**Background**

An emergency medicine research group wants to find out whether help from the air can bridge the minutes before an ambulance arrives. It needs a cardiac emergency response drone: an electric multirotor that flies a defibrillator and a mechanical chest compressor to a patient, stands over the chest and compresses it while one untrained helper follows spoken instructions. The group will build the craft itself for trials with ambulance services.

**Goals**

- Compress the chest by 50 mm, 110 times a minute, with 530 N, for 30 minutes. Total travel 130 mm, so that no height setting is needed.
- Suit chests 280 to 420 mm wide and 220 to 280 mm deep.
- Be ready to compress within 30 s of being set over the patient and secured.
- Let the helper free the patient by hand, without power or tools.
- Keep the electrodes in reach without opening the craft.
- Fly for 6 minutes on 44.4 V, drawing no more than 3.5 kW in hover.
- Give a full thrust of at least 1.5 times the take-off weight.

**Constraints**

- Take-off mass 12 kg with all equipment. One hand must be able to carry the craft.
- It must pass an 800 mm doorway when carried.
- People stand close by: a 50 N knock on a rotor's surround must not bring it into the blades.
- It works outdoors, in light rain.
- It carries a given defibrillator, 38 x 140 x 130 mm and 0.6 kg, with its own cell, and two adult electrodes in pouches of 136 x 96 x 6 mm.
- 40 craft a year, in small lots.
- Cost aim: 12,000 euros a craft, with tooling spread over the first 40.

---

**What the numbers ask**

The bought units alone weigh about 8 kg. My first full sum is 13.4 kg, or 13.9 kg with leads and air lines. I size for that weight, 13.9 x 9.81 = 136 N, and not for the 12 kg I would like. Each of four rotors then lifts 136 / 4 = 34 N in hover. The other cases are 70 N a rotor at full thrust, 530 N at the chest, a 50 N knock on a guard and four times the weight, 544 N, at the handle.

**Two guards abreast in a doorway**

The doorway sets the rotor size. With the arms folded, two guards lie side by side, so each must stay under 400 mm. I choose 360. The arms fold by 28 degrees, and the craft is then 728 mm wide. Guards of 420 mm would need 840. Small rotors would pass easily, but hover power rises as the diameter falls: 250 mm in place of about 340 turns 3.5 kW into about 4.8. Folding also draws the guards' outer edges from 511 to 364 mm off the centreline, which gives the helper room at the patient's head.

Each propeller has three closed loops and so no free blade tips. A plain propeller has known thrust data, but its tips would turn beside people. I accept a thrust test as the price.

The guard is a channel 44 mm high in 0.4 mm aluminium, with rims turned in by 8 mm above and 12 mm below. I estimate that it gives 2.7 mm at 50 N, with nearly 10 mm to the blades.

**Torque at rotor and hinge**

Hover asks an estimated 0.97 N m at 7,000 rpm. A 280 KV motor gives 9.55 / 280 = 0.034 N m an ampere, so 1.4 N m at its lasting 42 A and 2.0 at 60 A. Two ball bearings in the motor carry the rotor.

An arm of about 0.6 kg asks little of its fold motor: bush friction is near 0.12 N m, against 1.5 N m rated. A tolerance ring slips at 2 N m, so a pushed arm spares the gears. In flight a 50 N knock, up to 50 x 0.355 = 18 N m, would fold the arm, so each needs a latch that holds it open, at some mass, and that power or a hand draws before the arm folds. At the stop lug's 18.5 mm it must bear 18 / 0.0185 = 0.97 kN; its place, bolt, drive and lead have to be worked out. Full thrust puts 70 x 355 = 25 N m on the hinge. Over pins some 29 mm apart that is 0.86 kN a bush, which the acetal bears only while the arm stands still.

**A frame that must not twist**

Yawing loads one diagonal pair of rotors and twists the body. A channel of 1.5 mm sheet, 111 mm wide and 55 deep, is easy to fold, but its torsion constant is only about 233 x 1.5³ / 3 = 260 mm⁴. A 0.5 mm bottom plate with 32 blind rivets closes it to a box: 4 x 5,970² / 365 = 390,000 mm⁴ before the windows are cut. The plate's ends stand up as bulkheads. The deck and bottom plate are 5052, which folds without cracking.

**Where 530 N goes**

Every push on the chest lifts the craft, which weighs only 136 N. Padded plates at the flanks could hold by friction, but at a coefficient of 0.5 each would have to squeeze with 530 - 136 = 394 N. A rigid backboard for a 420 mm chest, say 450 x 200 x 3 mm in aluminium, weighs 0.73 kg. A 38 mm strap round the back weighs 66 g and has a 3 kN buckle. It wins.

The thrust runs from ram to screw, load cell and head plate, down four standoffs to the deck, and through two cross bars into the strap, 265 N a side. Compressions start only when the load cell has felt the strap hold.

**A ram that gives way**

The motor gives 0.55 N m at 4,000 rpm. Straight onto a screw of 10 mm lead that is 346 N, too little. A 2:1 belt makes it 2π x 1.1 / 0.010 = 691 N before losses, 600 rated, at 333 mm/s. A 50 mm stroke 110 times a minute peaks at π x 50 x 110 / 60 = 288 mm/s. A 5 mm lead without a belt would match this, but the motor, 44 mm long without its coupling, would stand on the screw, and only 46 mm lie between head plate and cover spine.

There is no brake: without power the chest pushes the ram back. Two 8 mm rods and an acetal bush take side loads, and two buffers catch the returning ram.

**Gear that centres the patient**

The patient lies across beneath the body. One padded plate closes from the nose and one from the tail, and bladders fill the last gap. Each pair of legs turns on a 16 mm shaft, driven by a 1,500 N linear actuator on a 33 mm crank. The lever falls to 27 mm at worst, so 41 N m remain, where I estimate 40 for dragging the gear over the ground. The self-locking screw holds 2,500 x 27 = 68 N m, against 60 if the strap slackens. A crossed link opens the knee as the root swings, which saves a knee motor. Two ball-lock pins let a plate swing free.

**Forty sets a year**

The cost aim rules out injection moulds, which 40 sets cannot pay for.

- Cover and tub are vacuum formed in ABS, 0.7 mm after forming. This asks for open, tapering bowls.
- Housing, tray, side plates, handle and propellers are printed in PA12 powder. The hollow plates need holes to let the powder out.
- Arms and legs are investment cast in A356. A wax die cannot release a closed hollow, so each arm and upper leg is open on one side and closed by a bonded 1 mm strip.
- Flat parts are laser cut, and the guards are spun.

Motors, actuators, ball screw, load cell, packs, pump, flight controller and defibrillator are bought.

**Leads and air past moving joints**

Rotor leads loop round the hinge barrel and run in the arm's groove. Air lines pass root and knee at their axes, so that neither pulls on them. No lead crosses the two 22.2 V packs, which lift out for charging. The main switch cuts the rotors while the patient is treated.

**Assembly and service**

Tray, doublers, posts and boards go on the deck first, then the leg drives and shafts, then the riveted bottom plate. The housing follows, and the compressor, built aside, is lowered onto its standoffs and then gets its belt. Tub, legs, band, arms, propellers and packs come next, and the cover last. It lifts off when two locks draw, or when a cord draws them by hand. Changing a leg actuator means drilling out the bottom plate's rivets, which I accept for the stiff frame.

**Check against the brief**

- Compression: to be tested on a chest, as the strap's stretch takes some of the 50 mm. The drive is rated for 600 N and 333 mm/s, against 530 and 288. The ram must add that stretch to its stroke, and its speed allows 333 x 60 / (π x 110) = 58 mm, so the strap may give no more than 8. The motor's heat over 30 minutes under the closed cover has to be worked out. Travel: met, 48 mm above the flying pose and 82 below it make the 130 asked.
- Chests: missed where a narrow chest is deep. By estimate the pad clears chests from 320 x 220 to 420 x 280 mm. On a chest 380 wide it stands at about 272 mm, so one 280 deep is missed. Legs and knee link need new lengths that hold the pad between 280 mm and 220 - 50 + 130 = 300 mm, less the strap's stretch, at every width from 280 to 420, and a stronger drive if they ask more than its 41 N m.
- Ready in 30 s: to be tested. The gear takes up to 35 / 3 = 12 s and the bladders about 9 s, which leaves 9 s for the trial press.
- Release by hand: to be tested, by buckle, pins and free ram.
- Electrodes in reach: to be tested. They stand in holsters outside the right flank, and a pouch must tip out between cover and tub.
- Defibrillator and pouches: met on size. The tray's fence is 38.6 x 140.6 mm inside, with the cover clear above, and each holster 136.6 x 6 mm.
- Six minutes, then 30 of compressions: 350 + 40 Wh of 666, to be tested in flight.
- Hover power: to be tested. The shafts take 4 x 0.97 x 733 = 2,844 W, so 3.5 kW leaves little for losses: motors, controllers and leads must together reach 2,844 / 3,500 = 81 %, which their data have to show.
- Thrust: 4 x 69 / 136 = 2.0 by estimate, to be tested on a stand.
- Mass, 12 kg: missed, 13.9 kg before latches and thicker walls. Packs with a third fewer cells would save 2.6 / 3 = 0.9 kg and still hold 444 Wh for the 390 needed, if they pass the flight and thrust tests; for the rest, will the group take over 13 kg, or pay for carbon arms and lighter bought units?
- Carrying by one hand: to be tested at 544 N. The handle's load passes through a spine to the two locks, 272 N each. They stand 57 mm inside the handle's screws, which bends the spine with 15.5 N m. Solid, 17 x 12.7 mm, it bears 34 MPa by estimate; hollowed to a channel it would bear 81, and printed PA12 breaks near 48. All three must bear 4 x 136 = 544 N, as IEC 60601-1 asks of carrying handles, and may need thicker walls.
- Doorway: met, 2 x 364 = 728 mm of 800.
- Guard knock: to be tested on the guard; missed at the hinge, where the knock folds the arm as long as no latch holds it.
- Light rain: to be tested. The shells shed water but are not tight.
- Cost: not costed; parts, tooling and assembly have to be summed against the 12,000 euros. Printing, forming, laser cutting and bought drives serve it.

Weak spots: the legs' driving margin is 1 N m on an estimate, so the drag must be measured and the new legs' drive chosen by it. The windowed frame may still lose about half of the rotors' yaw moment, and the deck alone would bear an estimated 155 MPa at the posts, where 5052-H32 may yield at 160, above people's heads. At full thrust each outer post pulls it up with 140 x (542 - 222) / 78 / 2 = 287 N, and each inner one presses it down with 140 x (542 - 300) / 78 / 2 = 217 N. A doubler helps only on the side that the force comes from, as the deck bends away from one on the other. So the inner posts press on doublers of the same 1.5 mm sheet on top of the deck, which run on below the outer posts to keep all posts alike, and the outer posts pull on shorter ones beneath it, between sheet and washer. As thick as the deck, they take about half of the bending and leave it some 155 / 2 = 78 MPa by estimate; the eight weigh 24 g. They end 0.5 mm short of the fold, which stays single and whose own stress is still to be worked out. So is the frame's twist with its windows; if too little yaw is left, they must shrink or the bottom plate grow thicker. Both frame and deck need a test on the first craft.

The model below doesn't yet have the arms' latches, the new leg and link lengths with their drive, or smaller packs. Arms, deck, handle and legs hold up its release; the mass waits for the group's answer.

design.py (build123d, millimetres) builds the pieces and their assembly, and ends with product, the parts list, where each made piece names the folder of its shop programs. Its other words: bodies: what moves as one, the first standing still; joins: how the copies of a body hold; joints: a tree, each at 0 in the pose drawn; after: joints that move first; holds_by: the pair that keeps a setting, or hand, or load; lifted: off the floor for this move; loops: pins that close a linkage; couples: gears, screws, belts and cables; cables: drawn only; order: each copy with the way it comes from, and how far; show: about six seconds of the product at work; comes_out: pulls right out; in_place: wound, tied or threaded where it sits; yearly: how many are made in a year; spec: the ratings, loads, sizes and flows of such a product; aside: pushed off its place meanwhile; drives: what moves each axis; balances: it walks, flies, swims or balances; unit: two parts of one bought reducer or screw. Part 1 of 5:

FILE: design.py
"""Angel, a cardiac emergency response drone: four guarded toroidal rotors on folding arms, a defibrillator
a chest compressor, and landing gear whose two padded plates close round the patient.

The nose points to -y. Shells and frame share one datum, the floor under the piston. The tail's arms and gear are
drawn; the nose's are the same, turned half round.
"""
import functools
import math

from build123d import *


# Cover and tub shed rain and are not tight; the body breathes through the leg slots. Oval in plan; each row is (share of the half width, height)
SHELL = 0.7  # wall after forming
COVER_W, COVER_L = 203, 412  # half width, half length
COVER_ROWS = [(1, 298), (0.99, 307), (0.95, 321), (0.83, 346), (0.63, 376), (0.39, 399), (0.2, 408), (0.06, 411)]
TUB_W, TUB_L = 206, 412
TUB_ROWS = [(1.01, 286), (0.99, 236), (0.945, 200), (0.855, 176), (0.69, 157), (0.52, 145), (0.34, 139)]
RIM_Z, CROWN_Z, BELLY_Z = COVER_ROWS[0][1], COVER_ROWS[-1][1], TUB_ROWS[-1][1]
WAVE = [(0, 181), (42, 187), (103, 213), (160, 247), (206, 269), (243, 274), (278, 264), (308, 238), (333, 206), (352, 189), (372, 184)]  # the tub's rim: y, z
LEG_SLOT = [(54, 195), (92, 195), (96, 330), (36, 334), (36, 262)]
LEG_SLOT_R = 8
TUB_VENT, TUB_VENT_W = [(166, 91), (167, 178), (147, 252)], 1.5  # a curved slit under each crest of the rim, in plan
STRAP_WAY_W, STRAP_WAY_L, STRAP_WAY_Y = 46, 72, 162  # in the belly, under each half of the back strap
LEAF = [(190, 305), (150, 334), (85, 356), (0, 363)]  # upper edge of a display window: y, z
PANE = 0.9
SCREEN_X, SCREEN_Z, SCREEN_TILT = 176, 339, 42  # middle of a display, on the cover
SCREEN_CUT = (27, 148)  # opening under the window
LCD_L, LCD_W, LCD_T, LCD_DEPTH = 162, 46, 4, 10

# Handle: rows of (y, half width, top)
HANDLE_ROWS = [(0, 25, 452), (40, 25, 448), (80, 25, 433), (120, 24, 413), (152, 20, 398)]
HANDLE_FOOT, HANDLE_WALL = 380, 1.6
HANDLE_PLAN = [(28.5, 0), (27.2, 60), (23.3, 95), (17.1, 120), (10.7, 136), (0, 146)]  # half width, y; its skirt ends in a land of about 1 on the cover
HANDLE_RECESS, RECESS_DEPTH = [(70, 414), (94, 414), (68, 425)], 0.8  # in one flank at each end: y, z
GRIP_L, GRIP_Z0, GRIP_Z1 = 66, 414, 438
HANDLE_INSERTS = [(i * y, z) for i in (1, -1) for y, z in ((88, 409), (106, 407))]  # y and level
HANDLE_SCREWS = [(0, y) for y, z in HANDLE_INSERTS]
BEACON_D, BEACON_Z, BEACON_H = 18, 449, 8  # a lamp and no button, since the hand that carries the craft lies on it
BEACON_BODY_D, BEACON_BODY_L = 12, 9
BEACON_WIRE_Y = 72

# Band: a strip rolled to three radii a quarter; angles count from the tip
BAND_L, BAND_WALL, BAND_SEAM = 355, 0.6, 0.5
BAND_FLAT = 2  # between two radii
NOSE_R, NOSE_END, SHOULDER_R, SHOULDER_END = 62, 42, 260, 79
BAND_EDGES = [(0, 180, 336), (20, 182, 336), (42, 198, 338), (65, 209, 340), (100, 210, 343), (130, 199, 344), (165, 176, 346), (200, 168, 349), (290, 163, 357), (411, 161, 361)]  # run from the tip, bottom, top
SEAL_W, SEAL_H = 4, 9  # edge seal as the cover squeezes it: of 6.5 of foam over the band's edge, 4.1 to 4.9 are left
ARM_NOTCH_W, ARM_NOTCH_Z = 58, 267
RELEASE_Y, RELEASE_Z, BAND_HOLE = 15, 320, 3.5  # the locks' release cord lies outside the right flank, under the cover
LIGHTS = [(47, 219), (52.5, 239), (57.5, 259)]  # where each strip begins on the shoulder arc, and its height
LIGHT_SPAN, LIGHT_H, LIGHT_OUT = 21, 10, 7

# Arms and rotors; an arm's own z = 0 is the underside of its spar
HINGE_X, HINGE_Y, ARM_Z = 80, 291, 263
ARM_L, ARM_ANGLE, FOLD = 355, 45, 28  # the two arms of one end fold toward each other until their guards all but meet
BARREL_D, BARREL_Z0, BARREL_Z1 = 28, 11, 36.8
BARREL_EYES, BARREL_EYE_D, BARREL_EYE_PCD, BARREL_EYE_L = (48, 92, 136, 180, 224, 268, 312), 5.5, 19.4, 22  # drilled from below for lightness, at these angles from the arm
GUARD_D, GUARD_H, GUARD_Z = 360, 44, 4
GUARD_WALL, GUARD_BEND = 0.4, 1.5
GUARD_LIP, GUARD_FLANGE = 8, 12  # both rims turn inward, over and under the blades; as a channel the ring bears 110 N before it meets them
ARM_END = ARM_L - GUARD_D / 2
ARM_ROWS = [(6, 17, 18, 33), (30, 17, 18, 33), (56, 17, 16, 31), (90, 17, 9, 25), (122, 18, 3, 20), (150, 20, 0.5, 20), (ARM_END + 2, 23, 0.5, 25)]  # x, width, bottom, top
ARM_WALLS, ARM_ROOFS = (4.3, 4.3, 4, 2, 1.8, 1.8, 1.8), (2.3, 2.3, 2.3, 2, 1.6, 1.6, 1.6)  # at each row; thick at the root, where the groove stays open for the leads
SOLE_X0, SOLE_X1, SOLE_T, SOLE_Z, GLUE = 44, ARM_L - 22, 1, 0.5, 0.05  # a bonded strip closes the groove to a box
SWEEP_X, SWEEP_R, SWEEP_ANGLE, SWEEP_FLAT = 30, 220, 16, 2  # the arm's underside falls in two arcs
SPAR_W, SPAR_H, SPAR_FLARE, GROOVE_W, GROOVE_H, DUCT_H = 15, 12, 26, 11.4, 10.4, 5.3  # motor spar; its groove sinks to a duct under the motor's bell
PAD_D, PAD_Z, PAD_TOP = 40, 3, 7  # motor pad
SPOKE_ANGLES, SPOKE_W, SPOKE_FOOT = (48, -48), 2.5, (2.5, 16, 9)  # cast with the arm
GUARD_SCREW_ANGLE, GUARD_SCREW_Z = 1.7, 16.5  # each side of the arm's middle
HINGE_PIN_D, JOURNAL_L, PIN_SEAT_L, COLLAR_D, COLLAR_T, COLLAR_SEAT = 10, 3.2, 7, 12, 1, 12.4  # each pin is pressed home on its collar
FOLD_SHAFT_D, FOLD_SHAFT_L, FOLD_FLAT = 6, 22, 2.5  # the fold motor's shaft, and its flat from the axis
CLUTCH_D, CLUTCH_L, CLUTCH_RIM = 8.5, 10, 0.7  # seat of a tolerance ring 10 x 10 between the pins; it slips at 2 N m, under what the motor's gears bear
STOP_R, STOP_GAP, STOP_D, STOP_END_D = 18.5, 21, 6, 4  # the hinge's stop pins, and their angle past the lug's middle
MOTOR_D, MOTOR_H, MOTOR_STACK, MOTOR_PCD = 67, 22, 12, 30  # outrunner 6012, four M4 on a 30 circle
HUB_D, HUB_H, HUB_PILOT, HUB_PILOT_L, HUB_PCD, HUB_FLOOR = 32, 18, 6, 10, 18, 5  # reamed 6 pilot and four M3
HUB_SLEEVE_D, HUB_SLEEVE_HEAD = 4.5, 6.8  # the screws tighten on metal sleeves, not on the nylon
LOOPS, LOOP_R, BLADE_Z, BLADE_H, PROP_PITCH = 3, 83, 7.5, 12, 180  # 34 N at 7000 rpm, 69 N at 10000, where the nylon bears about 24 MPa
LOOP_ROWS = [(58, 3.2), (70, 2.7), (80, 2.2), (90, 1.8), (100, 1.5), (110, 1.3), *[(angle, 1.2) for angle in range(120, 181, 15)]]  # angle round the loop, to its tip, and thickness
LOOP_LAND = 0.8  # both edges of a loop are as thick as the sintered nylon needs
STEM_ROWS = [(10, 13, 9.5), (20, 13.4, 7), (32, 13.4, 5.4), (50, 13, 4.4), (68, 13, 4.2), (80, 13.4, 5.2), (91, 14, 7)]  # radius, height, thickness; straight, as a bowed stem breaks

# Landing gear, at the tail
KNEE_X, KNEE_Y, KNEE_R = 105, 235, 12
THIGH_L, THIGH_LEAN, ROOT_RANGE = 184, 14, 60
ROOT_T, LEG_T = 11, 7  # thickness of the legs, at the root and at knee and tip
ROOT_Y, ROOT_Z = KNEE_Y + THIGH_L * math.sin(math.radians(THIGH_LEAN)), KNEE_R + THIGH_L * math.cos(math.radians(THIGH_LEAN))
HUB_X0, HUB_X1, ROOT_R, ROOT_SHIFT = 59.5, 81.5, 17.5, 1.5  # the hub's middle lies toward the knee, behind the jaws
SHAFT_D, SQUARE, SQUARE_FLATS = 16, 13, 12.9
SHAFT_BORES = {1: [(9, 86)], -1: [(7, 66), (9, 43)]}  # diameter and depth: drilled from both ends for lightness, and least under the keyway
DRILL_POINT = 0.18  # of its diameter, at 140 degrees
JAW_END, CAP_L, CAP_W, CAP_T, CAP_R, CAP_SCREW_Z = 0.5 - SQUARE / 2, 33, 20, 5, 6, 11.2  # the jaws end short, so that a cap squeezes the shaft's square
EYE_W, FORK_GAP, FORK_DEPTH, FORK_IN, FORK_OUT = 18, 20.6, 32, -22.5, 19.4
THIGH_OUTLINE = [(HUB_X0, JAW_END), (HUB_X0, 26), (54, 38), (83, 155), (KNEE_X - EYE_W / 2, 167), (KNEE_X - EYE_W / 2, THIGH_L + KNEE_R),
                 (KNEE_X + EYE_W / 2, THIGH_L + KNEE_R), (KNEE_X + EYE_W / 2, 170), (123, 166), (HUB_X1 + 3, 19), (HUB_X1, 16), (HUB_X1, JAW_END)]
THIGH_SLOT, LEG_SLOT_W = [(88, 98), (101.5, 152)], 13
THIGH_WALL, THIGH_SKIN, THIGH_BOSS_D = 2, 1.5, 22  # an upper leg is cast hollow, with a rib down its middle and a boss where its slot begins
THIGH_SOLE_Y, THIGH_LANDS = (34, 165), (10, 6)  # a flush, bonded strip closes it to a box: from and to, and its lap at each end
LEG_BLEND, CAST_R = 6, 0.8
SHIN_RUN, SHIN_R, SHIN_RISE, SHIN_TIP = 36, 260, 20, 42  # straight, arc, its angle, straight
WAIST_T, WAIST_ANGLES = 4, (7, 22)  # a lower leg thins to a waist between these angles of its arc
LUG_X, TIP_W = 136, 26
SHIN_OUTLINE = [(FORK_IN, -13), (FORK_IN, 34), (-11, 46), (13, 112), (18, 122), (18, 175), (44, 175), (44, 122), (45, 108), (FORK_OUT, 32), (FORK_OUT, -13)]  # from the knee's middle
SHIN_SLOT = [(11, 58), (30.5, 119)]
TIP_SCREWS = (12, 26)  # from the tip
TIP_SLOT, TIP_SLOT_W = [(24.5, 139), (24.5, 160)], 9  # for lightness, inside the plate's lug
HORN_L, HORN_ANGLE, HORN_R, HORN_RIB = 23, 65, 7, 48  # lever of the knee link, and the reach of its rib
HORN_EYE, HORN_EYE_D = (20, 10.5), 12  # through that rib, for lightness
HORN_RELIEF = 6  # off the rib's outer side, past the link's pin
ANCHOR_L, ANCHOR_ANGLE = 32, -14  # its fixed pivot, from the root; the knee opens early, so that the closed gear stands tall over a deep chest
PLATE_R, PLATE_CY, PLATE_CZ = 196, 54, 242  # the side plate's back is part of a cylinder
PLATE_T, PLATE_SKIN, PLATE_RIB = 8.3, 0.8, 0.8  # two skins with ribs between them
PLATE_RIBS_X, POWDER_HOLE, POWDER_HOLES_AT = (14, 42, 68, 88, 104, 118, 136, 154), 8, (36, 88)  # each channel opens into the bladder
PLATE_RIM_W, PLATE_RIM_H = 1.5, 15
PLATE_Y, PLATE_Z, PLATE_TILT = 72, 53, 26  # its lower edge, and the slope of its chord
PLATE_OUTLINE = [(0, 0), (70, 0), (135, 1), (165, 22), (177, 68), (161, 113), (121, 128), (66, 117), (0, 110)]
LUG_W, LUG_L, LUG_WALL, LUG_SKIN = 38, 32, 5, 2
BLADDER_MARGIN, BLADDER_H, BLADDER_WALL = 7, 12, 0.6
AIR_PORT = (96, 118)  # x, y

LINK_W, LINK_WAIST, LINK_T, LINK_FLAT, LINK_SPACER = 15, 7, 5, 13, 4  # knee link
ANCHOR_D, RELEASE_PIN_D = 8, 6  # its two pivots; with the two ball-lock pins of one end drawn, that plate swings free of the drive
KNEE_SHOULDER, LINK_SHOULDER = 30, 6

# Leg drive: a linear actuator hangs on a bar across the deck and turns the leg shaft by a crank, opposite the legs
BAR_D, BAR_BORE, BAR_Y, BAR_Z, BAR_END, BAR_SLEEVE_D = 12, 7, 126, 187, 3.5, 14
DRIVE_X, DRIVE_ROD_D, DRIVE_EYE_D, DRIVE_SHUT, DRIVE_STROKE = -32, 18, 14, 131.5, 35  # its rod and its rear eye are equally wide; shut, from pin to pin
CRANK_R, CRANK_T, CRANK_EYE_R, CRANK_PIN_D, CRANK_HUB_D, CRANK_HUB_L = 33, 7, 7, 6, 27, 22  # the lever is 27 to 33 long: 1500 N give 41 to 49 N m
CRANK_SCREW_Z = 14
KEY_W, KEY_L, KEYWAY_DEPTH, HUB_KEYWAY = 5, 22, 3, 10.3  # DIN 6885
BACK_STRAP_W, HANK_H, HANK_Z, HANK_LENGTHS = 38, 24, 146, (62, 40)  # each bar holds one half of a strap round the patient's back, which takes the ram's thrust past the legs

# Frame
DECK_Z, DECK_T, DECK_W, DECK_L, DECK_LOW, DECK_BEND = 228, 1.5, 111, 630, 176, 1.5
LIP_W, LIP_L = 9, 430  # turned out under each web, for the bottom plate
DECK_WINDOWS = [(44, 92, 102), (52, 50, 190), (88, 60, 267)]  # width, length, y
WEB_HOLE, WEB_Z, WEB_HOLES_Y = 29, 200, (18, 54, 90, 162, 198)
WEB_EYES, WEB_EYE_D = [(BAR_Y, 210), (245, 206)], 20  # for lightness, where the webs bear least: y, z
WEB_WAYS = {1: (-90, -54, 54, 90, 162), -1: (-162, -90, -54, 54, 90, 162)}  # on each side, the holes that leads pass
BOTTOM_T, BOTTOM_BEND = 0.5, 0.8  # the bottom plate closes the deck to a box, so that the rotors cannot twist it
BOTTOM_WINDOW, BOTTOM_WINDOW_Y = (78, 74), 153  # for the back strap and the actuator's gears
BULKHEAD_Y, BULKHEAD_TAB, ROD_WAY, ROD_WAY_Z = 236, 13, 24, 210  # its ends stand up between the webs, each with a notch for an actuator's rod
BULKHEAD_EYE, BULKHEAD_EYE_D = (18, 197), 26  # for lightness: x, z
RIVET_D, RIVET_HOLE, RIVET_EDGE = 3, 3.1, 6  # the deck is drilled after bending, with its own plate as the jig
LIP_RIVET_X, LIP_RIVETS_Y = 59.5, (20, 64, 108, 160, LIP_L / 2 - RIVET_EDGE)
WEB_RIVETS_Z, TOP_RIVETS_X = (183, 210), (10, 34)
BRACKET_X, BRACKET_T = 48, 6
BRACKET_OUTLINE = [(-26, -12), (-8, -14.5), (38.5, -15), (38.5, -2), (22, 19.5), (-16, 24), (-26, 2)]  # from the root
BRACKET_SCREWS = [(-19, -5), (-12, 17), (18, 13)]  # from the root: y, z
ROOT_BUSH_D, ROOT_BUSH_FLANGE = 21, 3.5
POST_X, POST_Y, POST_PITCH = 47, 261, 78
POSTS = [(i * POST_X, POST_Y + j * POST_PITCH / 2) for i in (1, -1) for j in (-1, 1)]
DOUBLER_T, DOUBLER_W, DOUBLER_L, DOUBLER_X = 1.5, 12.5, 98, 45.75  # on the deck under two posts, clear of its bend and of the top rivets
LOWER_DOUBLER_L, LOWER_DOUBLER_Y = 70, 275  # under the deck at an outer post, clear of the bulkhead
LOWER_POST_D, UPPER_POST_D, SPIGOT_D, SPIGOT_L = 8, 9, 6, 1.4
SHEAR_WEB_T, SHEAR_WEB_R = 1.5, 5.2  # joins two upper posts, so that the hinge plates cannot rack
HINGE_PLATE_T, LOWER_PLATE_Z, UPPER_PLATE_Z = 3, 270, 301
HINGE_PLATE_OUTLINE = [(0, 308), (102, 308), (96, 277), (54.5, 252), (53.5, 215), (40.5, 215), (40.5, 280), (27, 295), (0, 295)]
HINGE_PLATE_EYES = [(14, 53, 267), (6, 48.5, 253), (7, 47.5, 282), (10, 64, 298), (8, 89, 281)]  # for lightness, where the plate bears least: diameter, x, y
FOLD_SCREWS = [(x, i * 9) for x in (8, -25) for i in (1, -1)]  # face of a 46 x 32 worm gear motor
BAND_SCREW_Y = 304
PACK_LEAD_D, PHASE_D, LEAD_D, TIE_Z = 8.5, 3.4, 7.4, 248  # a rotor's three leads are tied to an inner post before they loop round the hinge

# Compressor
HOUSING_D, HOUSING_WALL, RIB_D, RIB_LEVELS = 104, 1, 112, (143, 154, 165)
WELL_D, WELL_WALL, WELL_DEPTH = 101, 1.2, 17  # in the belly, for the foot
SKIRT_Z = BELLY_Z + SHELL
FLOOR_Z = SKIRT_Z + WELL_DEPTH
RAM_D, RAM_WALL, RAM_Z0, RAM_Z1, STROKE = 50, 1, 100, 257, 130  # 80 of height and 50 of compression
RAM_BACK = 48  # of the stroke lies above the flying pose: the pad draws up flush with the belly, to clear a chest 285 deep
FOOT_D, FOOT_Z, CHEST_PAD_T, FOOT_CATCH_Z = 95, 92, 3, 113
GUIDE_D, GUIDE_L = 56, 24
BELLY_RING_D, BELLY_RING_T, BELLY_HOLE = 132, 1.5, 52.5
SENSOR_X, SENSOR_Y, SENSOR_Z, SENSOR_W, SENSOR_H, LENS_D = -77, 14, 146, 25, 18, 14  # camera and rangefinder look down between the side plates
EAR_SCREW_Y = 116
STANDOFF_X, STANDOFF_Y, STANDOFF_L = 40, 18, 120
HEAD_Z, HEAD_T = DECK_Z + STANDOFF_L, 3
ROD_X, ROD_D, ROD_SEAT, ROD_Z0, BUFFER_L = 37, 8, 8.03, 160, 23  # the buffers stop a ram that runs past the top, before foot or nut screws touch anything
CARRIER_T, CARRIER_SPIGOT, NUT_PCD, NUT_T, GUIDE_ARM_T = 3, 5, 32, 8, 8
NUT_Z = RAM_Z1 + CARRIER_T
SCREW_LEAD, SCREW_Z0, BEARING_Z = 10, 153, HEAD_Z - 10
CUP_D, CUP_FLANGE, CUP_FLANGE_T = 28, 42, 3
CELL_D, CELL_T, CELL_RIM_PCD, CELL_HUB_PCD = 60, 8, 52, 35.5  # the load cell's rim is screwed to the head plate, its hub to the cup
BELT_PITCH, BIG_TEETH, SMALL_TEETH, BELT_CENTRES, PULLEY_Z = 3, 40, 20, 81.94, HEAD_Z + 13  # HTD 3M, 85 teeth, 9 wide
SERVO_D, SERVO_L, SERVO_PCD = 58, 44, 38
LOCK_Y, LOCK_STROKE, LOCK_SCREWS_X, BOLT_Z = 40, 7, (11, 25), HEAD_Z + 13
TAB_T, TAB_W = 5, 18
BELT_GUARD_SCREWS, BELT_GUARD_H = [(-33, 27), (-33, -27)], 33
PLUG, PLUG_AT = (14, 20, 8), (-24, 43)

# Equipment but for the defibrillator and its electrodes
TRAY_T, TRAY_L, BOSS_H, TRAY_WALL = 1, 204, 8, 1.2
TRAY_Z, SEAT_Z = DECK_Z + TRAY_T, DECK_Z + TRAY_T + BOSS_H
TRAY_SCREWS = [(i * 44, j * y) for i in (1, -1) for j in (1, -1) for y in (56, 198)]
BATTERY_W, BATTERY_L, BATTERY_H, BATTERY_Y = 66, 148, 66, 141
STRAP_W, STRAP_T, STRAP_Y = 20, 1.2, 146
ESC_W, ESC_L, ESC_H, ESC_X, ESC_Y = 26, 56, 10, 37, 100
LEAD_HOLE, LEAD_HOLE_AT = 11, (43, 176)
AED_T, AED_L, AED_H, AED_AT = 38, 140, 130, (77, 118)
ELECTRODE_T, ELECTRODE_L, ELECTRODE_H = 6, 136, 96  # the pouch; inside 10 of seal and border lie 88 cm2 of gel, where IEC 60601-2-4 asks 75 for adults
HOLSTER_Y, HOLSTER_Z, HOLSTER_H, HOLSTER_WALL = 108, 176, 40, 1  # on the right flank, between band and tub, in reach with the cover on
ELECTRODE_SLOT, ELECTRODE_SLOT_Y, ELECTRODE_SLOT_Z = 7, 42, 322  # open to the band's edge: the leads are laid in from above, with plug and pouch on them
BOARD_T, BOARD_W = 1.6, 68
POWER_L, POWER_AT, CONTROL_L, CONTROL_AT = 96, (84, -127), 126, (-84, 124)
POWER_SOCKETS = {"plus": (9, 46), "minus": (-9, 46), "service": (28, -7), "rotor 0": (5.5, 8), "rotor 1": (16.5, 8), "rotor 2": (-5.5, 8), "rotor 3": (-16.5, 8), "piston": (-18, -12), "converter": (4, -12), "5 V": (18, -12)}  # from the board's middle
STUDS_Y, LUG_WAY = (36, 22.5), 10.5  # each pole takes a right-angle lug with two holes, whose barrel stands upright in a slot of the lid
LID_H, LID_WALL, LID_FOOT = 27, 0.8, 1.5
CONTROL_SOCKETS = {**{name: (29.5, y) for name, y in (("fold 1", 46), ("fold 0", 30.5), ("aed", 18), ("lock 0", 9.5), ("lock 1", 2), ("cover", -11), ("fold 3", -30.5), ("fold 2", -46))},
                   **{name: (-29.5, y) for name, y in (("light 0", 50), ("light 1", 42.5), ("light 2", 35), ("light 3", 27.5), ("modem", 17), ("range", 5.5), ("cell", -6), ("computer", -17.5),
                                                       ("autopilot", -29), ("pump", -38.5), ("valve", -49))},
                   "gear 0": (0, 57), "stop": (-13.5, 57), "12 V": (-16, -57), "gear 1": (0, -57), "piston": (15, -57)}
AUTOPILOT_AT, AUTOPILOT_HOLES = (-67, -168), 30.5  # M3 on a 30.5 square
MODULES = {  # width, length, height, x, y; each has an ear at both ends
    "computer": (28, 66, 16, -103, -152), "pump": (36, 68, 36, -112, -61), "valve": (20, 26, 22, -76, -66), "driver": (52, 58, 20, -88, 12), "switch": (34, 58, 18, 76, -18),
    "converter": (26, 58, 14, 115, 62)}
SPEAKER_D, SPEAKER_AT = 40, (-67, -116)
STOP_Z, STOP_HOLE, STOP_PANEL = 272, 16.3, 3.5  # on the right flank, between the electrodes and under the cover's eave, in reach with the cover on or off
TRAY_WINDOWS = [*[(52, 134, 0, i * BATTERY_Y) for i in (1, -1)], (64, 72, *POWER_AT), (50, 100, *CONTROL_AT), (44, 44, -88, 12), (22, 64, AED_AT[0], 92),
                (44, 16, 86, -189), (18, 70, 112, 146), (22, 46, 115, 62), (36, 16, 82, 32), (20, 54, -103, -152), (20, 20, *AUTOPILOT_AT), (18, 60, -112, -61), (16, 18, -76, -66), (26, 44, 76, -18),
                (22, 13, -106, 52), (16, 13, -68, 52), (26, 56, 114, -43), *[(13, 90, i * 45, j * 115) for i in (1, -1) for j in (1, -1)]]  # width, length, x, y
TRAY_RIB_H, AED_FENCE_H = 6.4, 18  # ribs carry the tray's wings from its screws, and prop the defibrillator's fence
TRAY_RIBS = [*[[(i * 34, j * 198), (i * 112, j * 198)] for i in (1, -1) for j in (1, -1)], [(-102, -56), (100, -56)], [(-114, 64), (-54, 64), (-44, 56), (44, 56)]]
AED_PROPS = [[(44, 56), (57.5, 47)], [(34, 163.5), (57.5, 163.5)]]
FLANK_SCREW_X = 128
AERIAL, AERIAL_Y = (44, 26, 12), 301

ADD, CUT, KEEP = Mode.ADD, Mode.SUBTRACT, Mode.INTERSECT
UP = (Align.CENTER, Align.CENTER, Align.MIN)
SIDES = (1, -1)
ABOVE, BELOW = (0, 0, 1), (0, 0, -1)


def sin(degrees):
    return math.sin(math.radians(degrees))


def cos(degrees):
    return math.cos(math.radians(degrees))


def circle_of(diameter, count, first=0):
    return [(diameter / 2 * cos(first + 360 * k / count), diameter / 2 * sin(first + 360 * k / count)) for k in range(count)]


def four(x, y, about=(0, 0)):
    return [(about[0] + i * x, about[1] + j * y) for i in SIDES for j in SIDES]


def rounds(d, z0, z1, places=((0, 0),), mode=ADD, on=Plane.XY):
    """Bosses or holes of one diameter, from z0 to z1 along the normal of a plane."""
    with Locations(on), Locations(*[(x, y, min(z0, z1)) for x, y in places]):
        Cylinder(d / 2, abs(z1 - z0), align=UP, mode=mode)


def pads(w, l, z0, z1, places=((0, 0),), r=0, mode=ADD, on=Plane.XY):
    """Pads or pockets w by l with corners of radius r, from z0 to z1 along the normal of a plane."""
    with BuildSketch(on.offset(z0)) as outline:
        with Locations(*places):
            RectangleRounded(w, l, r) if r else Rectangle(w, l)
    extrude(outline.sketch, amount=z1 - z0, dir=on.z_dir, mode=mode)


def turned(profile, mode=Mode.ADD):
    """Revolves a half section of (diameter, z) about Z."""
    with BuildSketch(Plane.XZ) as half:
        Polygon(*[(d / 2, z) for d, z in profile], align=None)
    revolve(half.sketch, Axis.Z, mode=mode)


def bored(outside, bore):
    return [(bore, outside[0][1]), *outside, (bore, outside[-1][1])]


def facing(point, way, x_dir=None):
    """The place of a screw or pin whose z points along way."""
    return Plane(origin=point, x_dir=x_dir, z_dir=way).location


def spots(places, z, way=ABOVE):
    return [facing((x, y, z), way, (1, 0, 0)) for x, y in places]


def every(*lists):
    """Each place of the first list times each of the next."""
    return functools.reduce(lambda outer, inner: [a * b for a in outer for b in inner], lists)


def oval(rows, half_width, half_length, inset, start, end, beyond):
    """A solid bowl from its rim to its flat pole, revolved and stretched to an oval; inset moves the skin inward, beyond runs it on past the rim."""
    way = math.copysign(1, rows[-1][1] - rows[0][1])
    tangents = [Vector(-sin(a), way * cos(a)) for a in (start, end)]
    line = Edge.make_spline([Vector(share * half_width, z) for share, z in rows], tangents, scale=False)
    points = [line @ (k / 14) + (line % (k / 14)).rotate(Axis.Z, 90 * way) * inset for k in range(15)]
    points[0] -= tangents[0] * (beyond + (points[0].Y - rows[0][1]) / tangents[0].Y)
    stretch = Matrix([[1, 0, 0, 0], [0, (half_length - inset) / (half_width - inset), 0, 0], [0, 0, 1, 0], [0, 0, 0, 1]])
    half = Face.revolve(Plane.YZ * Edge.make_spline(points, tangents, scale=False), 180, Axis.Z).transform_geometry(stretch)
    skin = [half, half.rotate(Axis.Z, 180)]
    rims = ShapeList(edge for face in skin for edge in face.edges()).group_by(Axis.Z)
    return Solid(Shell([*skin, Face(Wire(rims[0])), Face(Wire(rims[-1]))])).fix()


@functools.cache
def dome(inset=0, beyond=0):
    return oval(COVER_ROWS, COVER_W, COVER_L, inset, 6, 88, beyond)


@functools.cache
def bowl(inset=0, beyond=0):
    return oval(TUB_ROWS, TUB_W, TUB_L, inset, 3, 84, beyond)


# ---------------------------------------------------------------- shells
SCREEN = Plane((SCREEN_X, 0, SCREEN_Z), (0, 1, 0), (sin(SCREEN_TILT), 0, cos(SCREEN_TILT)))


def make_cover():
    with BuildPart() as cover:
        add(dome())
        add(dome(SHELL, 1), mode=CUT)
        pads(*SCREEN_CUT, RIM_Z + 5, CROWN_Z, [(i * SCREEN_X, 0) for i in SIDES], 5, CUT)
        rounds(5, HANDLE_FOOT, CROWN_Z + 1, HANDLE_SCREWS + [(0, BEACON_WIRE_Y)], CUT)
    return cover.part


WINDOW_LIE = Location((0, 0, 0), (0, 0, 30))  # a window is built across the printer's bed, and turned back onto the cover


def make_display_window():
    with BuildPart() as window:
        with BuildSketch(Plane.YZ.offset(COVER_W / 2)):
            with BuildLine():
                edge = Spline(*LEAF, *[(-y, z) for y, z in LEAF[-2::-1]])
                Line(edge @ 1, edge @ 0)
            make_face()
        extrude(amount=COVER_W, dir=(1, 0, 0))
        add(dome(-PANE - 0.1), mode=KEEP)
        add(dome(-0.1, 1), mode=CUT)
    with BuildPart() as lying:
        add(window.part.transform_shape(Matrix(WINDOW_LIE.inverse().wrapped.Transformation())))
    return lying.part


def make_display_frame():
    """Bonded inside the cover; the display is taped to its flat back."""
    with BuildPart() as frame:
        pads(LCD_L + 4, LCD_W + 3, -LCD_DEPTH, 5, r=3, on=SCREEN)
        pads(LCD_L - 5, LCD_W - 3, -LCD_DEPTH, 5, r=2, mode=CUT, on=SCREEN)
        add(dome(SHELL + 0.05), mode=KEEP)
    return frame.part


def make_cover_spine():
    """Carries the craft's weight from the handle down to the two locks."""
    seat, tabs = HEAD_Z + HEAD_T, [(0, i * LOCK_Y) for i in SIDES]
    with BuildPart() as spine:
        pads(17, 232, 397, CROWN_Z, r=8)
        add(dome(SHELL + 0.05), mode=KEEP)
        pads(TAB_T, TAB_W + 6, seat, 398, tabs)
        pads(TAB_T, TAB_W, HEAD_Z - 6, seat, tabs)
        chamfer(spine.faces().group_by(Axis.Z)[0].edges(), 1.5)
        for x, y in tabs:  # gussets, clear of the locks
            with BuildSketch(Plane.XZ.offset(-y)):
                Polygon((-TAB_T / 2, seat + 20), (TAB_T / 2, seat + 20), (8, 398), (-8, 398), align=None)
            extrude(amount=3, both=True)
        pads(TAB_T + 2, 10, BOLT_Z - 4.1, BOLT_Z + 5, tabs, mode=CUT)
        pads(31, 22, seat + 16, seat + 20, [(PLUG_AT[0] + 8, PLUG_AT[1])], 2)  # shelf for the plug
        rounds(5, 390, CROWN_Z, [(0, BEACON_WIRE_Y)], CUT)
        rounds(4.5, 390, CROWN_Z, HANDLE_SCREWS, CUT)
        for y, z in HANDLE_INSERTS:
            rounds(8.4, 390, z - 10, [(0, y)], CUT)
    return spine.part


def handle_ridge(inset):
    with BuildPart() as ridge:
        for y, w, top in [(-y, w, top) for y, w, top in HANDLE_ROWS[:0:-1]] + HANDLE_ROWS:
            foot, shoulder = (w + 5 - inset, HANDLE_FOOT), (0.45 * w - 0.6 * inset, top - 0.1 * (top - HANDLE_FOOT) - 0.8 * inset)
            with BuildSketch(Plane.XZ.offset(-y)):
                with BuildLine():
                    arch = Spline((-foot[0], foot[1]), (-shoulder[0], shoulder[1]), (0, top - inset), shoulder, foot)
                    Line(arch @ 1, arch @ 0)
                make_face()
        loft()
    return ridge.part


def make_handle():
    with BuildSketch() as opening:  # for the hand
        with BuildLine():
            ThreePointArc((-GRIP_L, GRIP_Z0), (0, GRIP_Z1), (GRIP_L, GRIP_Z0))
            Line((GRIP_L, GRIP_Z0), (-GRIP_L, GRIP_Z0))
        make_face()
        fillet(opening.vertices(), 3)
    with BuildPart() as hollows:  # in both halves, open toward the cover
        add(handle_ridge(HANDLE_WALL))
        pads(70, 118, HANDLE_FOOT + 5, 460, [(0, i * 73) for i in SIDES], mode=KEEP)
        with BuildSketch(Plane.YZ):
            add(opening.sketch)
            offset(amount=HANDLE_WALL)
        extrude(amount=40, both=True, mode=CUT)
        pads(80, 2 * GRIP_L - 24, HANDLE_FOOT, GRIP_Z0, mode=CUT)
        rounds(10, HANDLE_FOOT, 460, HANDLE_SCREWS, CUT)
    with BuildPart() as recesses:
        for i in SIDES:
            with BuildSketch(Plane.YZ):
                Polygon(*[(i * y, z) for y, z in HANDLE_RECESS][::i], align=None)
                fillet(vertices(), 0.8)
            extrude(amount=40, dir=(i, 0, 0))
        add(handle_ridge(RECESS_DEPTH), mode=CUT)
    with BuildSketch() as plan:
        with BuildLine():
            Spline(*HANDLE_PLAN, tangents=[(0, 1), (-1, 0)])
            mirror(about=Plane.YZ)
            mirror(about=Plane.XZ)
        make_face()
    with BuildPart() as handle:
        add(handle_ridge(0))
        add(hollows.part, mode=CUT)
        add(recesses.part, mode=CUT)
        add(dome(-0.05), mode=CUT)
        extrude(plan.sketch, amount=BEACON_Z + BEACON_H, dir=ABOVE, mode=KEEP)
        extrude(Plane.YZ * opening.sketch, amount=40, both=True, mode=CUT)
        rounds(BEACON_D + 0.2, BEACON_Z, BEACON_Z + 10, mode=CUT)
        rounds(BEACON_BODY_D + 0.2, BEACON_Z - BEACON_BODY_L, BEACON_Z, mode=CUT)
        rounds(4.5, 0, -16, [(0, BEACON_Z - 5)], CUT, Plane.XZ)  # way for its leads
        for y, z in HANDLE_INSERTS:
            rounds(5, HANDLE_FOOT, z + 7, [(0, y)], CUT)
    return handle.part


def wave():
    """The tub's rim from the side."""
    return Edge.make_spline([Vector(y, z) for y, z in [(-y, z) for y, z in WAVE[:0:-1]] + WAVE], [Vector(1, 0), Vector(1, 0)], scale=False)


def leg_slots():
    with BuildSketch() as slots:
        for i, j in four(1, 1):
            Polygon(*[(i * x, j * y) for x, y in LEG_SLOT][::i * j], align=None)
        fillet(slots.vertices(), LEG_SLOT_R)
    return slots.sketch


def tub_vent():
    with BuildSketch() as vent:
        with BuildLine():
            ThreePointArc(*TUB_VENT)
        trace(line_width=TUB_VENT_W)
        mirror(about=Plane.YZ)
        mirror(about=Plane.XZ)
    return vent.sketch


BELLY_SCREWS, EAR_SCREWS = circle_of(84, 4, 45), [(0, i * EAR_SCREW_Y) for i in SIDES]
SENSORS, DRAINS = [(SENSOR_X, i * SENSOR_Y) for i in SIDES], four(30, 92)
TUB_HOLES = [(WELL_D + 0.6, [(0, 0)]), (LENS_D + 2, SENSORS), (3.4, EAR_SCREWS + DRAINS)]


def strap_ways():
    with BuildSketch() as ways:
        with Locations(*[(0, i * STRAP_WAY_Y) for i in SIDES]):
            RectangleRounded(STRAP_WAY_W, STRAP_WAY_L, LEG_SLOT_R)
    return ways.sketch


def make_tub():
    top, (end, low) = TUB_ROWS[0][1] + 5, WAVE[-1]
    with BuildPart() as tub:
        add(bowl())
        add(bowl(SHELL, 1), mode=CUT)
        with BuildSketch(Plane.YZ):
            with BuildLine():
                add(wave())
                Polyline((end, low), (TUB_L + 20, low), (TUB_L + 20, top), (-TUB_L - 20, top), (-TUB_L - 20, low), (-end, low))
            make_face()
        extrude(amount=TUB_W + 20, both=True, mode=CUT)
        extrude(leg_slots(), amount=ROOT_Z + 5, dir=(0, 0, 1), mode=CUT)
        extrude(strap_ways(), amount=DECK_LOW, dir=(0, 0, 1), mode=CUT)
        extrude(tub_vent(), amount=DECK_Z, dir=(0, 0, 1), mode=CUT)
        for d, places in TUB_HOLES:
            rounds(d, BELLY_Z - 1, BELLY_Z + 6, places, CUT)
    return tub.part


def outward(angle):
    return Vector(sin(angle), cos(angle))


NOSE_CENTRE = Vector(0, BAND_L - NOSE_R)
SHOULDER_CENTRE = NOSE_CENTRE - outward(NOSE_END) * (SHOULDER_R - NOSE_R) + outward(NOSE_END + 90) * BAND_FLAT
FLANK_R = SHOULDER_R + (SHOULDER_CENTRE + outward(SHOULDER_END + 90) * BAND_FLAT).Y / cos(SHOULDER_END)
FLANK_CENTRE = SHOULDER_CENTRE + outward(SHOULDER_END + 90) * BAND_FLAT - outward(SHOULDER_END) * (FLANK_R - SHOULDER_R)
BAND_ARCS = [(NOSE_CENTRE, NOSE_R, 0, NOSE_END), (SHOULDER_CENTRE, SHOULDER_R, NOSE_END, SHOULDER_END), (FLANK_CENTRE, FLANK_R, SHOULDER_END, 90)]
BAND_W = FLANK_CENTRE.X + FLANK_R
BAND_RUN = sum(r * math.radians(b - a) for centre, r, a, b in BAND_ARCS) + 2 * BAND_FLAT  # from the tip to the flank's middle
ARM_NOTCH_RUN = NOSE_R * math.radians(NOSE_END) + BAND_FLAT + SHOULDER_R * (math.atan2(HINGE_X - SHOULDER_CENTRE.X, HINGE_Y - SHOULDER_CENTRE.Y) - math.radians(NOSE_END))
LIGHT_HOLES = [(NOSE_R * math.radians(NOSE_END) + BAND_FLAT + SHOULDER_R * math.radians(start + LIGHT_SPAN - 1.2 - NOSE_END), z) for start, z in LIGHTS]  # run, z


def on_band(run, z):
    """A plane on the band's outside, so far from the tail's tip: x along the band, y up, z outward."""
    for centre, r, a, b in BAND_ARCS:
        length = r * math.radians(b - a)
        if run < length + BAND_FLAT or b == 90:
            angle = a + math.degrees(min(run, length) / r)
            return Plane(centre + outward(angle) * r + outward(angle + 90) * max(run - length, 0) + Vector(0, 0, z), outward(angle - 90), outward(angle))
        run -= length + BAND_FLAT


def band_edge(column):
    """The band's lower (1) or upper (2) edge, laid flat over a quarter."""
    return Edge.make_spline([Vector(min(row[0], BAND_RUN), row[column]) for row in BAND_EDGES], [Vector(1, 0), Vector(1, 0)], scale=False)


def band_plan(inset):
    with BuildSketch() as plan:
        with BuildLine():
            arcs = [CenterArc(centre, r - inset, 90 - a, a - b) for centre, r, a, b in BAND_ARCS]
            for first, second in zip(arcs, arcs[1:]):
                Line(first @ 1, second @ 0)
            mirror(about=Plane.YZ)
            mirror(about=Plane.XZ)
        make_face()
    return plan.sketch


def band_ring(outer, inner, z0, z1):
    with BuildPart() as ring:
        with BuildSketch(Plane.XY.offset(z0)):
            add(band_plan(outer))
            add(band_plan(inner), mode=CUT)
        extrude(amount=z1 - z0)
    return ring.part


def beyond_band(column, way):
    """All that lies under or over one of the band's edges."""
    edge = band_edge(column)
    quarter = [on_band(p.X, p.Y) for p in (edge @ (k / 36) for k in range(37))]
    rails = []
    for out in (-4, 4):
        points = [plane.origin + plane.z_dir * out for plane in quarter]
        half = points + [Vector(p.X, -p.Y, p.Z) for p in points[-2::-1]]
        rails.append(Edge.make_spline(half, [Vector(1, 0, 0), Vector(-1, 0, 0)], parameters=[k * BAND_RUN / 36 for k in range(73)], scale=False))
    side = Solid.extrude(Face.make_surface_from_curves(*rails), (0, 0, 80 * way))
    return [side, side.rotate(Axis.Z, 180)]


def in_quarters(plane):
    """A plane of the tail's right quarter, and its like in the other three."""
    return [Plane((i * plane.origin.X, j * plane.origin.Y, plane.origin.Z), (j * plane.x_dir.X, i * plane.x_dir.Y, 0), (i * plane.z_dir.X, j * plane.z_dir.Y, 0)) for i, j in four(1, 1)]


def cut_arm_notches(width):
    for plane in in_quarters(on_band(ARM_NOTCH_RUN, ARM_NOTCH_Z + 60)):
        pads(width, 120, -10, 5, r=6, mode=CUT, on=plane)


def cut_electrode_slot():
    with BuildSketch(on_band(BAND_RUN - ELECTRODE_SLOT_Y, ELECTRODE_SLOT_Z)) as slot:
        SlotCenterPoint((0, 40), (0, 0), ELECTRODE_SLOT)
    extrude(slot.sketch, amount=5, both=True, mode=CUT)


STOP_FACE = Plane((BAND_W, 0, STOP_Z), (0, 1, 0), (1, 0, 0))


@functools.cache
def make_band():
    with BuildPart() as band:
        add(band_ring(0, BAND_WALL, BELLY_Z + 15, 365))
        for waste in beyond_band(1, -1) + beyond_band(2, 1):
            add(waste, mode=CUT)
        cut_arm_notches(ARM_NOTCH_W)
        pads(BAND_SEAM, 10, BELLY_Z, CROWN_Z, [(0, BAND_L)], mode=CUT)
        for run, z in LIGHT_HOLES:
            for plane in in_quarters(on_band(run, z)):
                rounds(BAND_HOLE, -3, 1, mode=CUT, on=plane)
        for plane in in_quarters(on_band(BAND_RUN - RELEASE_Y, RELEASE_Z))[:2]:
            rounds(BAND_HOLE, -3, 1, mode=CUT, on=plane)
        cut_electrode_slot()
        rounds(STOP_HOLE, -3, 1, mode=CUT, on=STOP_FACE)
    return band.part


@functools.cache
def edge_seals():
    """Foam channel on the band's upper edge, in lengths between the arms; on the right flank it also leaves the electrodes' slot open."""
    with BuildPart() as seals:
        add(band_ring((BAND_WALL - SEAL_W) / 2, (BAND_WALL + SEAL_W) / 2, RIM_Z + 20, 370))
        add(dome(SHELL), mode=KEEP)
        add(dome(SHELL + SEAL_H), mode=CUT)
        cut_arm_notches(ARM_NOTCH_W + 2)
        cut_electrode_slot()
        add(make_band(), mode=CUT)
    return seals.solids()


def make_seal(x, y):
    """The length whose middle lies nearest to a place."""
    with BuildPart() as seal:
        add(min(edge_seals(), key=lambda length: math.dist(tuple(length.center())[:2], (x, y))))
    return seal.part


def make_end_lug():
    """Bonded in the band's tip, where it also closes the seam, and screwed to the deck."""
    with BuildPart() as lug:
        add(band_ring(BAND_WALL + 0.05, BAND_WALL + 2, DECK_Z, DECK_Z + 60))
        pads(30, 60, DECK_Z, DECK_Z + 60, [(0, BAND_L - 20)], mode=KEEP)
        pads(16, BAND_L - BAND_SCREW_Y + 4.5, DECK_Z, DECK_Z + 3, [(0, (BAND_L + BAND_SCREW_Y - 8.5) / 2)])
        with BuildSketch(Plane.YZ):
            Polygon((BAND_SCREW_Y + 8, DECK_Z + 2), (BAND_L - 2, DECK_Z + 2), (BAND_L - 2, DECK_Z + 30), align=None)
        extrude(amount=1, both=True)
        rounds(4.5, DECK_Z, DECK_Z + 3, [(0, BAND_SCREW_Y)], CUT)
    return lug.part


def make_flank_lug():
    """Bonded in the band's flank and screwed to the tray."""
    with BuildPart() as lug:
        add(band_ring(BAND_WALL + 0.05, BAND_WALL + 2.5, SEAT_Z, SEAT_Z + 24))
        pads(40, 28, SEAT_Z, SEAT_Z + 24, [(BAND_W, 0)], mode=KEEP)
        pads(BAND_W - FLANK_SCREW_X + 3, 14, SEAT_Z, SEAT_Z + 2.5, [((BAND_W + FLANK_SCREW_X - 7) / 2, 0)])
        rounds(3.4, SEAT_Z, SEAT_Z + 3, [(FLANK_SCREW_X, 0)], CUT)
    return lug.part

def make_stop_lug():
    """The right flank's lug also backs the stop button, and takes a blow on it to the tray."""
    half, top, seat = 14, STOP_Z + 14, BAND_W - STOP_PANEL
    with BuildPart() as lug:
        pads(STOP_PANEL, 2 * half, SEAT_Z, top, [(BAND_W - STOP_PANEL / 2, 0)])
        pads(BAND_W - FLANK_SCREW_X + 5, 2 * half, SEAT_Z, SEAT_Z + 2.5, [((BAND_W + FLANK_SCREW_X - 5) / 2, 0)])
        for i in SIDES:
            with BuildSketch(Plane.XZ.offset(i * (half - 1))):
                Polygon((FLANK_SCREW_X - 5, SEAT_Z + 2.5), (seat, SEAT_Z + 2.5), (seat, STOP_Z - 12), align=None)
            extrude(amount=1, both=True)
        extrude(band_plan(BAND_WALL + GLUE), amount=top, dir=ABOVE, mode=KEEP)
        rounds(3.4, SEAT_Z, SEAT_Z + 3, [(FLANK_SCREW_X, 0)], CUT)
        rounds(STOP_HOLE, seat, BAND_W, [(0, STOP_Z)], CUT, Plane.YZ)
    return lug.part


def make_holster():
    """Bonded outside the band; an electrode's pouch is a push fit in it, and draws out upward. Its y is up and its z outward."""
    length, middle = ELECTRODE_L + 0.6, [(0, HOLSTER_H / 2)]
    with BuildPart() as holster:
        pads(length + 2 * HOLSTER_WALL, HOLSTER_H + HOLSTER_WALL, -4, ELECTRODE_T + 0.5 + HOLSTER_WALL, [(0, (HOLSTER_H - HOLSTER_WALL) / 2)])
        rounds(2 * (FLANK_R + GLUE), -60, 60, [(0, -FLANK_R)], CUT, Plane.XZ)
        pads(length, HOLSTER_H, 0.5, ELECTRODE_T + 0.5, middle, mode=CUT)
        pads(length - 40, HOLSTER_H, -3, 0.5, middle, mode=CUT)
        pads(length - 50, 1.4 * HOLSTER_H, 0, 10, [(0, HOLSTER_H)], 10, CUT)  # for the thumb
    return holster.part


def light_places(i):
    """The three strips on one side of the tail."""
    return [Location((i * SHOULDER_CENTRE.X, SHOULDER_CENTRE.Y, z), (0, 0, 90 - i * (start + LIGHT_SPAN / 2))) * Location((SHOULDER_R, 0, 0)) for start, z in LIGHTS]


def strip(r0, r1, height, span):
    """A bar on the band's shoulder arc, from r0 to r1 outside it."""
    with BuildPart() as bar:
        with BuildSketch(Plane.XY.offset(-height / 2)):
            with BuildLine():
                inner, outer = (CenterArc((-SHOULDER_R, 0), SHOULDER_R + r, -span / 2, span) for r in (r0, r1))
                Line(inner @ 0, outer @ 0)
                Line(inner @ 1, outer @ 1)
            make_face()
        extrude(amount=height)
    return bar.part


def make_light_diffuser():
    with BuildPart() as diffuser:
        add(strip(0.05, LIGHT_OUT, LIGHT_H, LIGHT_SPAN))
        fillet(diffuser.faces().filter_by(GeomType.CYLINDER).sort_by(SortBy.AREA)[-1].edges(), 3.5)
        add(strip(-1, 5.2, LIGHT_H - 3, LIGHT_SPAN - 1.5), mode=CUT)
        add(strip(-1, 3.8, LIGHT_H - 1.8, LIGHT_SPAN - 1), mode=CUT)
    return diffuser.part


# ---------------------------------------------------------------- arms and rotors
def arm_loft(rows):
    """A bar through rows of (x, width, bottom, top), with a round back."""
    with BuildPart() as bar:
        for x, w, z0, z1 in rows:
            with BuildSketch(Plane.YZ.offset(x)) as section:
                with Locations((0, (z0 + z1) / 2)):
                    Rectangle(w, z1 - z0)
                fillet(section.vertices().group_by(Axis.Y)[-1], 0.38 * w)
                fillet(section.vertices().group_by(Axis.Y)[0], 1)
        loft()
    return bar.part


MOTOR_SCREWS = circle_of(MOTOR_PCD, 4, 45)
BARREL_HOLES = [(BARREL_EYE_PCD / 2 * cos(angle), BARREL_EYE_PCD / 2 * sin(angle)) for angle in BARREL_EYES]
AT_ROTOR = Plane.XY.shift_origin((ARM_L, 0, 0))
GROOVE_X0, GROOVE_X1 = 22, ARM_L - 17


def on_guard(angle, z, r=GUARD_D / 2):
    """A plane on the guard, so far round from +x: y up, z outward."""
    return Plane((r * cos(angle), r * sin(angle), z), (-sin(angle), cos(angle), 0), (cos(angle), sin(angle), 0))


GUARD_SCREWS = [on_guard(180 + i * GUARD_SCREW_ANGLE, GUARD_SCREW_Z) for i in SIDES]


def under_arm(rise):
    """From the side, all that lies under the arm's underside when that is raised by so much."""
    run, drop = SWEEP_R * sin(SWEEP_ANGLE), SWEEP_R * (1 - cos(SWEEP_ANGLE))
    end, top = SWEEP_X + 2 * run + SWEEP_FLAT * cos(SWEEP_ANGLE), SOLE_Z + 2 * drop + SWEEP_FLAT * sin(SWEEP_ANGLE)
    with BuildSketch() as side:
        with BuildLine():
            first, second = CenterArc((SWEEP_X, top - SWEEP_R), SWEEP_R + rise, 90, -SWEEP_ANGLE), CenterArc((end, SOLE_Z + SWEEP_R), SWEEP_R - rise, -90, -SWEEP_ANGLE)
            Line(first @ 1, second @ 1)
            Polyline(second @ 0, (ARM_L, SOLE_Z + rise), (ARM_L, -10), (0, -10), (0, top + rise), first @ 0)
        make_face()
    return Plane.XZ * side.sketch


def both_sides(rows):
    """An outline through rows of (x, width)."""
    return [(x, -w / 2) for x, w in rows] + [(x, w / 2) for x, w in rows[::-1]]


@functools.cache
def spoke():
    """Steadies the guard from the motor's pad; low and wide under the bell."""
    wall = GUARD_D / 2 - GUARD_WALL - GLUE
    (thick, wide, high), low = SPOKE_FOOT, GUARD_Z + GUARD_WALL + GUARD_BEND
    with BuildPart() as rib:
        with BuildSketch(Plane.XZ):
            Polygon((18, PAD_Z), (44, PAD_Z), (wall - 1, low), (wall - 1, low + 4), (44, PAD_Z + 7), (26, PAD_TOP), (18, PAD_TOP), align=None)
        extrude(amount=10, both=True)
        with BuildSketch():
            Polygon(*both_sides([(18, 9), (44, SPOKE_W), (wall, SPOKE_W)]), align=None)
        extrude(amount=GUARD_H, mode=KEEP)
        pads(2 * thick, wide, low, low + high, [(wall, 0)])
        rounds(2 * wall, 0, GUARD_H, mode=KEEP)
    return rib.part


@functools.cache
def arm_outside(stock=0):
    """The arm's casting without its groove; stock lies on the faces that are milled."""
    with BuildPart() as spar:
        with BuildSketch(Plane.XZ):
            Polygon((ARM_END - 8, 0), (ARM_L - 15, 0), (ARM_L - 15, PAD_TOP), (ARM_L - 36, PAD_TOP), (ARM_L - 50, SPAR_H), (ARM_END - 8, SPAR_H), align=None)
        extrude(amount=SPAR_FLARE, both=True)
        with BuildSketch():
            Polygon(*both_sides([(ARM_END - 8, SPAR_W), (ARM_L - 46, SPAR_W), (ARM_L - 15, SPAR_FLARE)]), align=None)
        extrude(amount=SPAR_H, mode=KEEP)
        rounds(PAD_D + 1, 0, PAD_Z, mode=CUT, on=AT_ROTOR)
    with BuildPart() as bed:  # of the sole
        extrude(under_arm(SOLE_T + GLUE), amount=20, both=True)
        pads(2 * SOLE_X0 - 1, 50, -20, 40, mode=CUT)
    with BuildPart() as arm:
        add(arm_loft([(x, w, z0 - 3, z1) for x, w, z0, z1 in ARM_ROWS]))
        rounds(GUARD_D, -5, GUARD_H, mode=CUT, on=AT_ROTOR)
        add(spar.part)
        extrude(under_arm(0), amount=20, both=True, mode=CUT)
        add(bed.part, mode=CUT)
        rounds(BARREL_D, BARREL_Z0 - stock, BARREL_Z1 + stock)
        pads(STOP_R + 3, 6, BARREL_Z0 + 1, BARREL_Z0 + 16, [(-(STOP_R + 3) / 2, 0)], 1)  # stop lug
        rounds(PAD_D, PAD_Z - stock, PAD_TOP + stock, on=AT_ROTOR)
        for angle in SPOKE_ANGLES:
            add(Location(AT_ROTOR.origin, (0, 0, angle)) * spoke())
    return arm.part


@functools.cache
def arm_groove():
    """For the motor's leads; it leaves the arm's end solid for the guard's screws, and opens upward inside the bell's skirt."""
    rows = [(x, w - 2 * wall, z0 - 5, z1 - roof) for (x, w, z0, z1), wall, roof in zip(ARM_ROWS, ARM_WALLS, ARM_ROOFS)]
    with BuildPart() as groove:
        add(arm_loft(rows))
        pads(ARM_END - 16 - GROOVE_X0, 40, -5, 40, [((ARM_END - 16 + GROOVE_X0) / 2, 0)], mode=KEEP)
        with BuildSketch(Plane.XZ):
            Polygon((ARM_END - 24, -2), (GROOVE_X1, -2), (GROOVE_X1, PAD_TOP + 1), (GROOVE_X1 - 10, PAD_TOP + 1), (GROOVE_X1 - 10, DUCT_H), (ARM_L - 37, DUCT_H),
                    (ARM_L - 51, GROOVE_H), (ARM_END - 24, GROOVE_H), align=None)
        extrude(amount=GROOVE_W / 2, both=True)
    return groove.part


def make_arm():
    with BuildPart() as arm:
        add(arm_outside())
        add(arm_groove(), mode=CUT)
        rounds(HINGE_PIN_D, BARREL_Z0, BARREL_Z1, mode=CUT)
        for z in (BARREL_Z0, BARREL_Z1 - COLLAR_T):
            rounds(COLLAR_SEAT, z, z + COLLAR_T, mode=CUT)
        rounds(BARREL_EYE_D, BARREL_Z0, BARREL_Z0 + BARREL_EYE_L, BARREL_HOLES, CUT)
        with Locations(*spots(BARREL_HOLES, BARREL_Z0 + BARREL_EYE_L)):
            Cone(BARREL_EYE_D / 2, 0, DRILL_POINT * BARREL_EYE_D, align=UP, mode=CUT)
        rounds(12, PAD_Z, PAD_TOP, mode=CUT, on=AT_ROTOR)
        with Locations(*spots([(ARM_L + x, y) for x, y in MOTOR_SCREWS], PAD_Z, BELOW)):
            CounterSinkHole(2.25, 4.5, PAD_TOP - PAD_Z, 90)
        for plane in GUARD_SCREWS:
            rounds(3, -1, 11, mode=CUT, on=Plane(plane.origin + AT_ROTOR.origin, plane.x_dir, plane.z_dir))
    return arm.part


SOLE_ROWS = [(SOLE_X0, 16.6), (90, 16.6), (122, 17.6), (150, 19.6), (ARM_END - 8, 21), (ARM_END - 1, SPAR_W - 0.4), (ARM_L - 46, SPAR_W - 0.4), (SOLE_X1, SPAR_FLARE - 4)]


def make_arm_sole():
    with BuildPart() as sole:
        extrude(under_arm(SOLE_T), amount=20, both=True)
        extrude(under_arm(0), amount=20, both=True, mode=CUT)
        with BuildSketch():
            Polygon(*both_sides(SOLE_ROWS), align=None)
        extrude(amount=GUARD_H, mode=KEEP)
    return sole.part


GUARD_NOTCH = (SPAR_W + 1, SPAR_H + 0.5)  # for the spar


def make_guard():
    outside, depth = GUARD_D / 2, 2 * GUARD_FLANGE
    with BuildPart() as guard:
        with BuildSketch(Plane.XZ):
            with Locations((outside - depth / 2, GUARD_Z + GUARD_H / 2)):
                RectangleRounded(depth, GUARD_H, GUARD_BEND + GUARD_WALL)
                RectangleRounded(depth - 2 * GUARD_WALL, GUARD_H - 2 * GUARD_WALL, GUARD_BEND, mode=CUT)
            Rectangle(2 * (outside - GUARD_FLANGE), 3 * GUARD_H, mode=CUT)
            with Locations((0, GUARD_Z + GUARD_H)):
                Rectangle(2 * (outside - GUARD_LIP), GUARD_H, mode=CUT)
        revolve(axis=Axis.Z)
        pads(GUARD_NOTCH[0], 2 * GUARD_NOTCH[1], -depth, 1, mode=CUT, on=on_guard(180, 0))
        for plane in GUARD_SCREWS:
            rounds(3.4, -10, 1, mode=CUT, on=plane)
    return guard.part


def blade_chord(r, turn, heading, height, square=0):
    """A section's plane and half its chord. Every chord has one pitch, so stems and both sides of a loop lift; square, from 0 to 1, turns the section square to the blade's run."""
    chord, run = Vector(-sin(turn), cos(turn), 0) * (2 * math.pi * r * height / PROP_PITCH) + Vector(0, 0, height), Vector(cos(heading), sin(heading), 0)
    chord -= run * (square * chord.dot(run))
    across = chord.cross(run).normalized()
    return Plane((r * cos(turn), r * sin(turn), BLADE_Z), chord, chord.cross(across)), chord.length / 2


def stem_section(r, height, thickness):
    """Two faces that meet in round edges."""
    plane, half = blade_chord(r, 30, 30, height)
    rib = [(-1, 0), (-0.94, 0.5), (-0.5, 0.85), (0, 1), (0.5, 0.85), (0.94, 0.5), (1, 0)]
    return Wire([Edge.make_spline([plane.from_local_coords((i * u * half, i * v * thickness / 2)) for u, v in rib], parameters=[0, 0.6, 1.8, 3, 4.2, 5.4, 6]) for i in SIDES])


def loop_section(angle, thickness):
    """Two crowned faces, and a land at each edge."""
    plane, half = blade_chord(2 * LOOP_R * sin(angle / 2), angle / 2, angle, BLADE_H, 1 - (cos(angle / 2) / cos(LOOP_ROWS[0][0] / 2)) ** 2)
    rib = [(-half, LOOP_LAND / 2), (0, thickness / 2), (half, LOOP_LAND / 2)]
    face, back = (Edge.make_spline([plane.from_local_coords((i * u, i * v)) for u, v in rib]) for i in SIDES)
    return Wire([face, Edge.make_line(face @ 1, back @ 0), back, Edge.make_line(back @ 1, face @ 0)])


@functools.cache
def make_propeller_ccw():
    """Each loop is two thirds of a circle that hangs between two stems; it thins toward its tip, so that it spins in nearly pure tension."""
    rows = LOOP_ROWS + [(360 - angle, t) for angle, t in LOOP_ROWS[-2::-1]]
    loop = Solid.make_loft([loop_section(*row) for row in rows])
    stem = Solid.make_loft([stem_section(*row) for row in STEM_ROWS])
    with BuildPart() as prop:
        Cylinder(HUB_D / 2, HUB_H, rotation=(0, 0, 90), align=UP)
        fillet(prop.edges().sort_by(Axis.Z)[-1], 1.2)
        for blade in (stem, loop):
            for k in range(LOOPS):
                add(blade.rotate(Axis.Z, 360 * k / LOOPS))
        rounds(HUB_PILOT, 0, HUB_PILOT_L, mode=CUT)
        with Locations((0, 0, HUB_H)), Locations(*circle_of(HUB_PCD, 4)):
            CounterBoreHole(HUB_SLEEVE_D / 2, HUB_SLEEVE_HEAD / 2 + 0.2, HUB_H - HUB_FLOOR)
    return prop.part
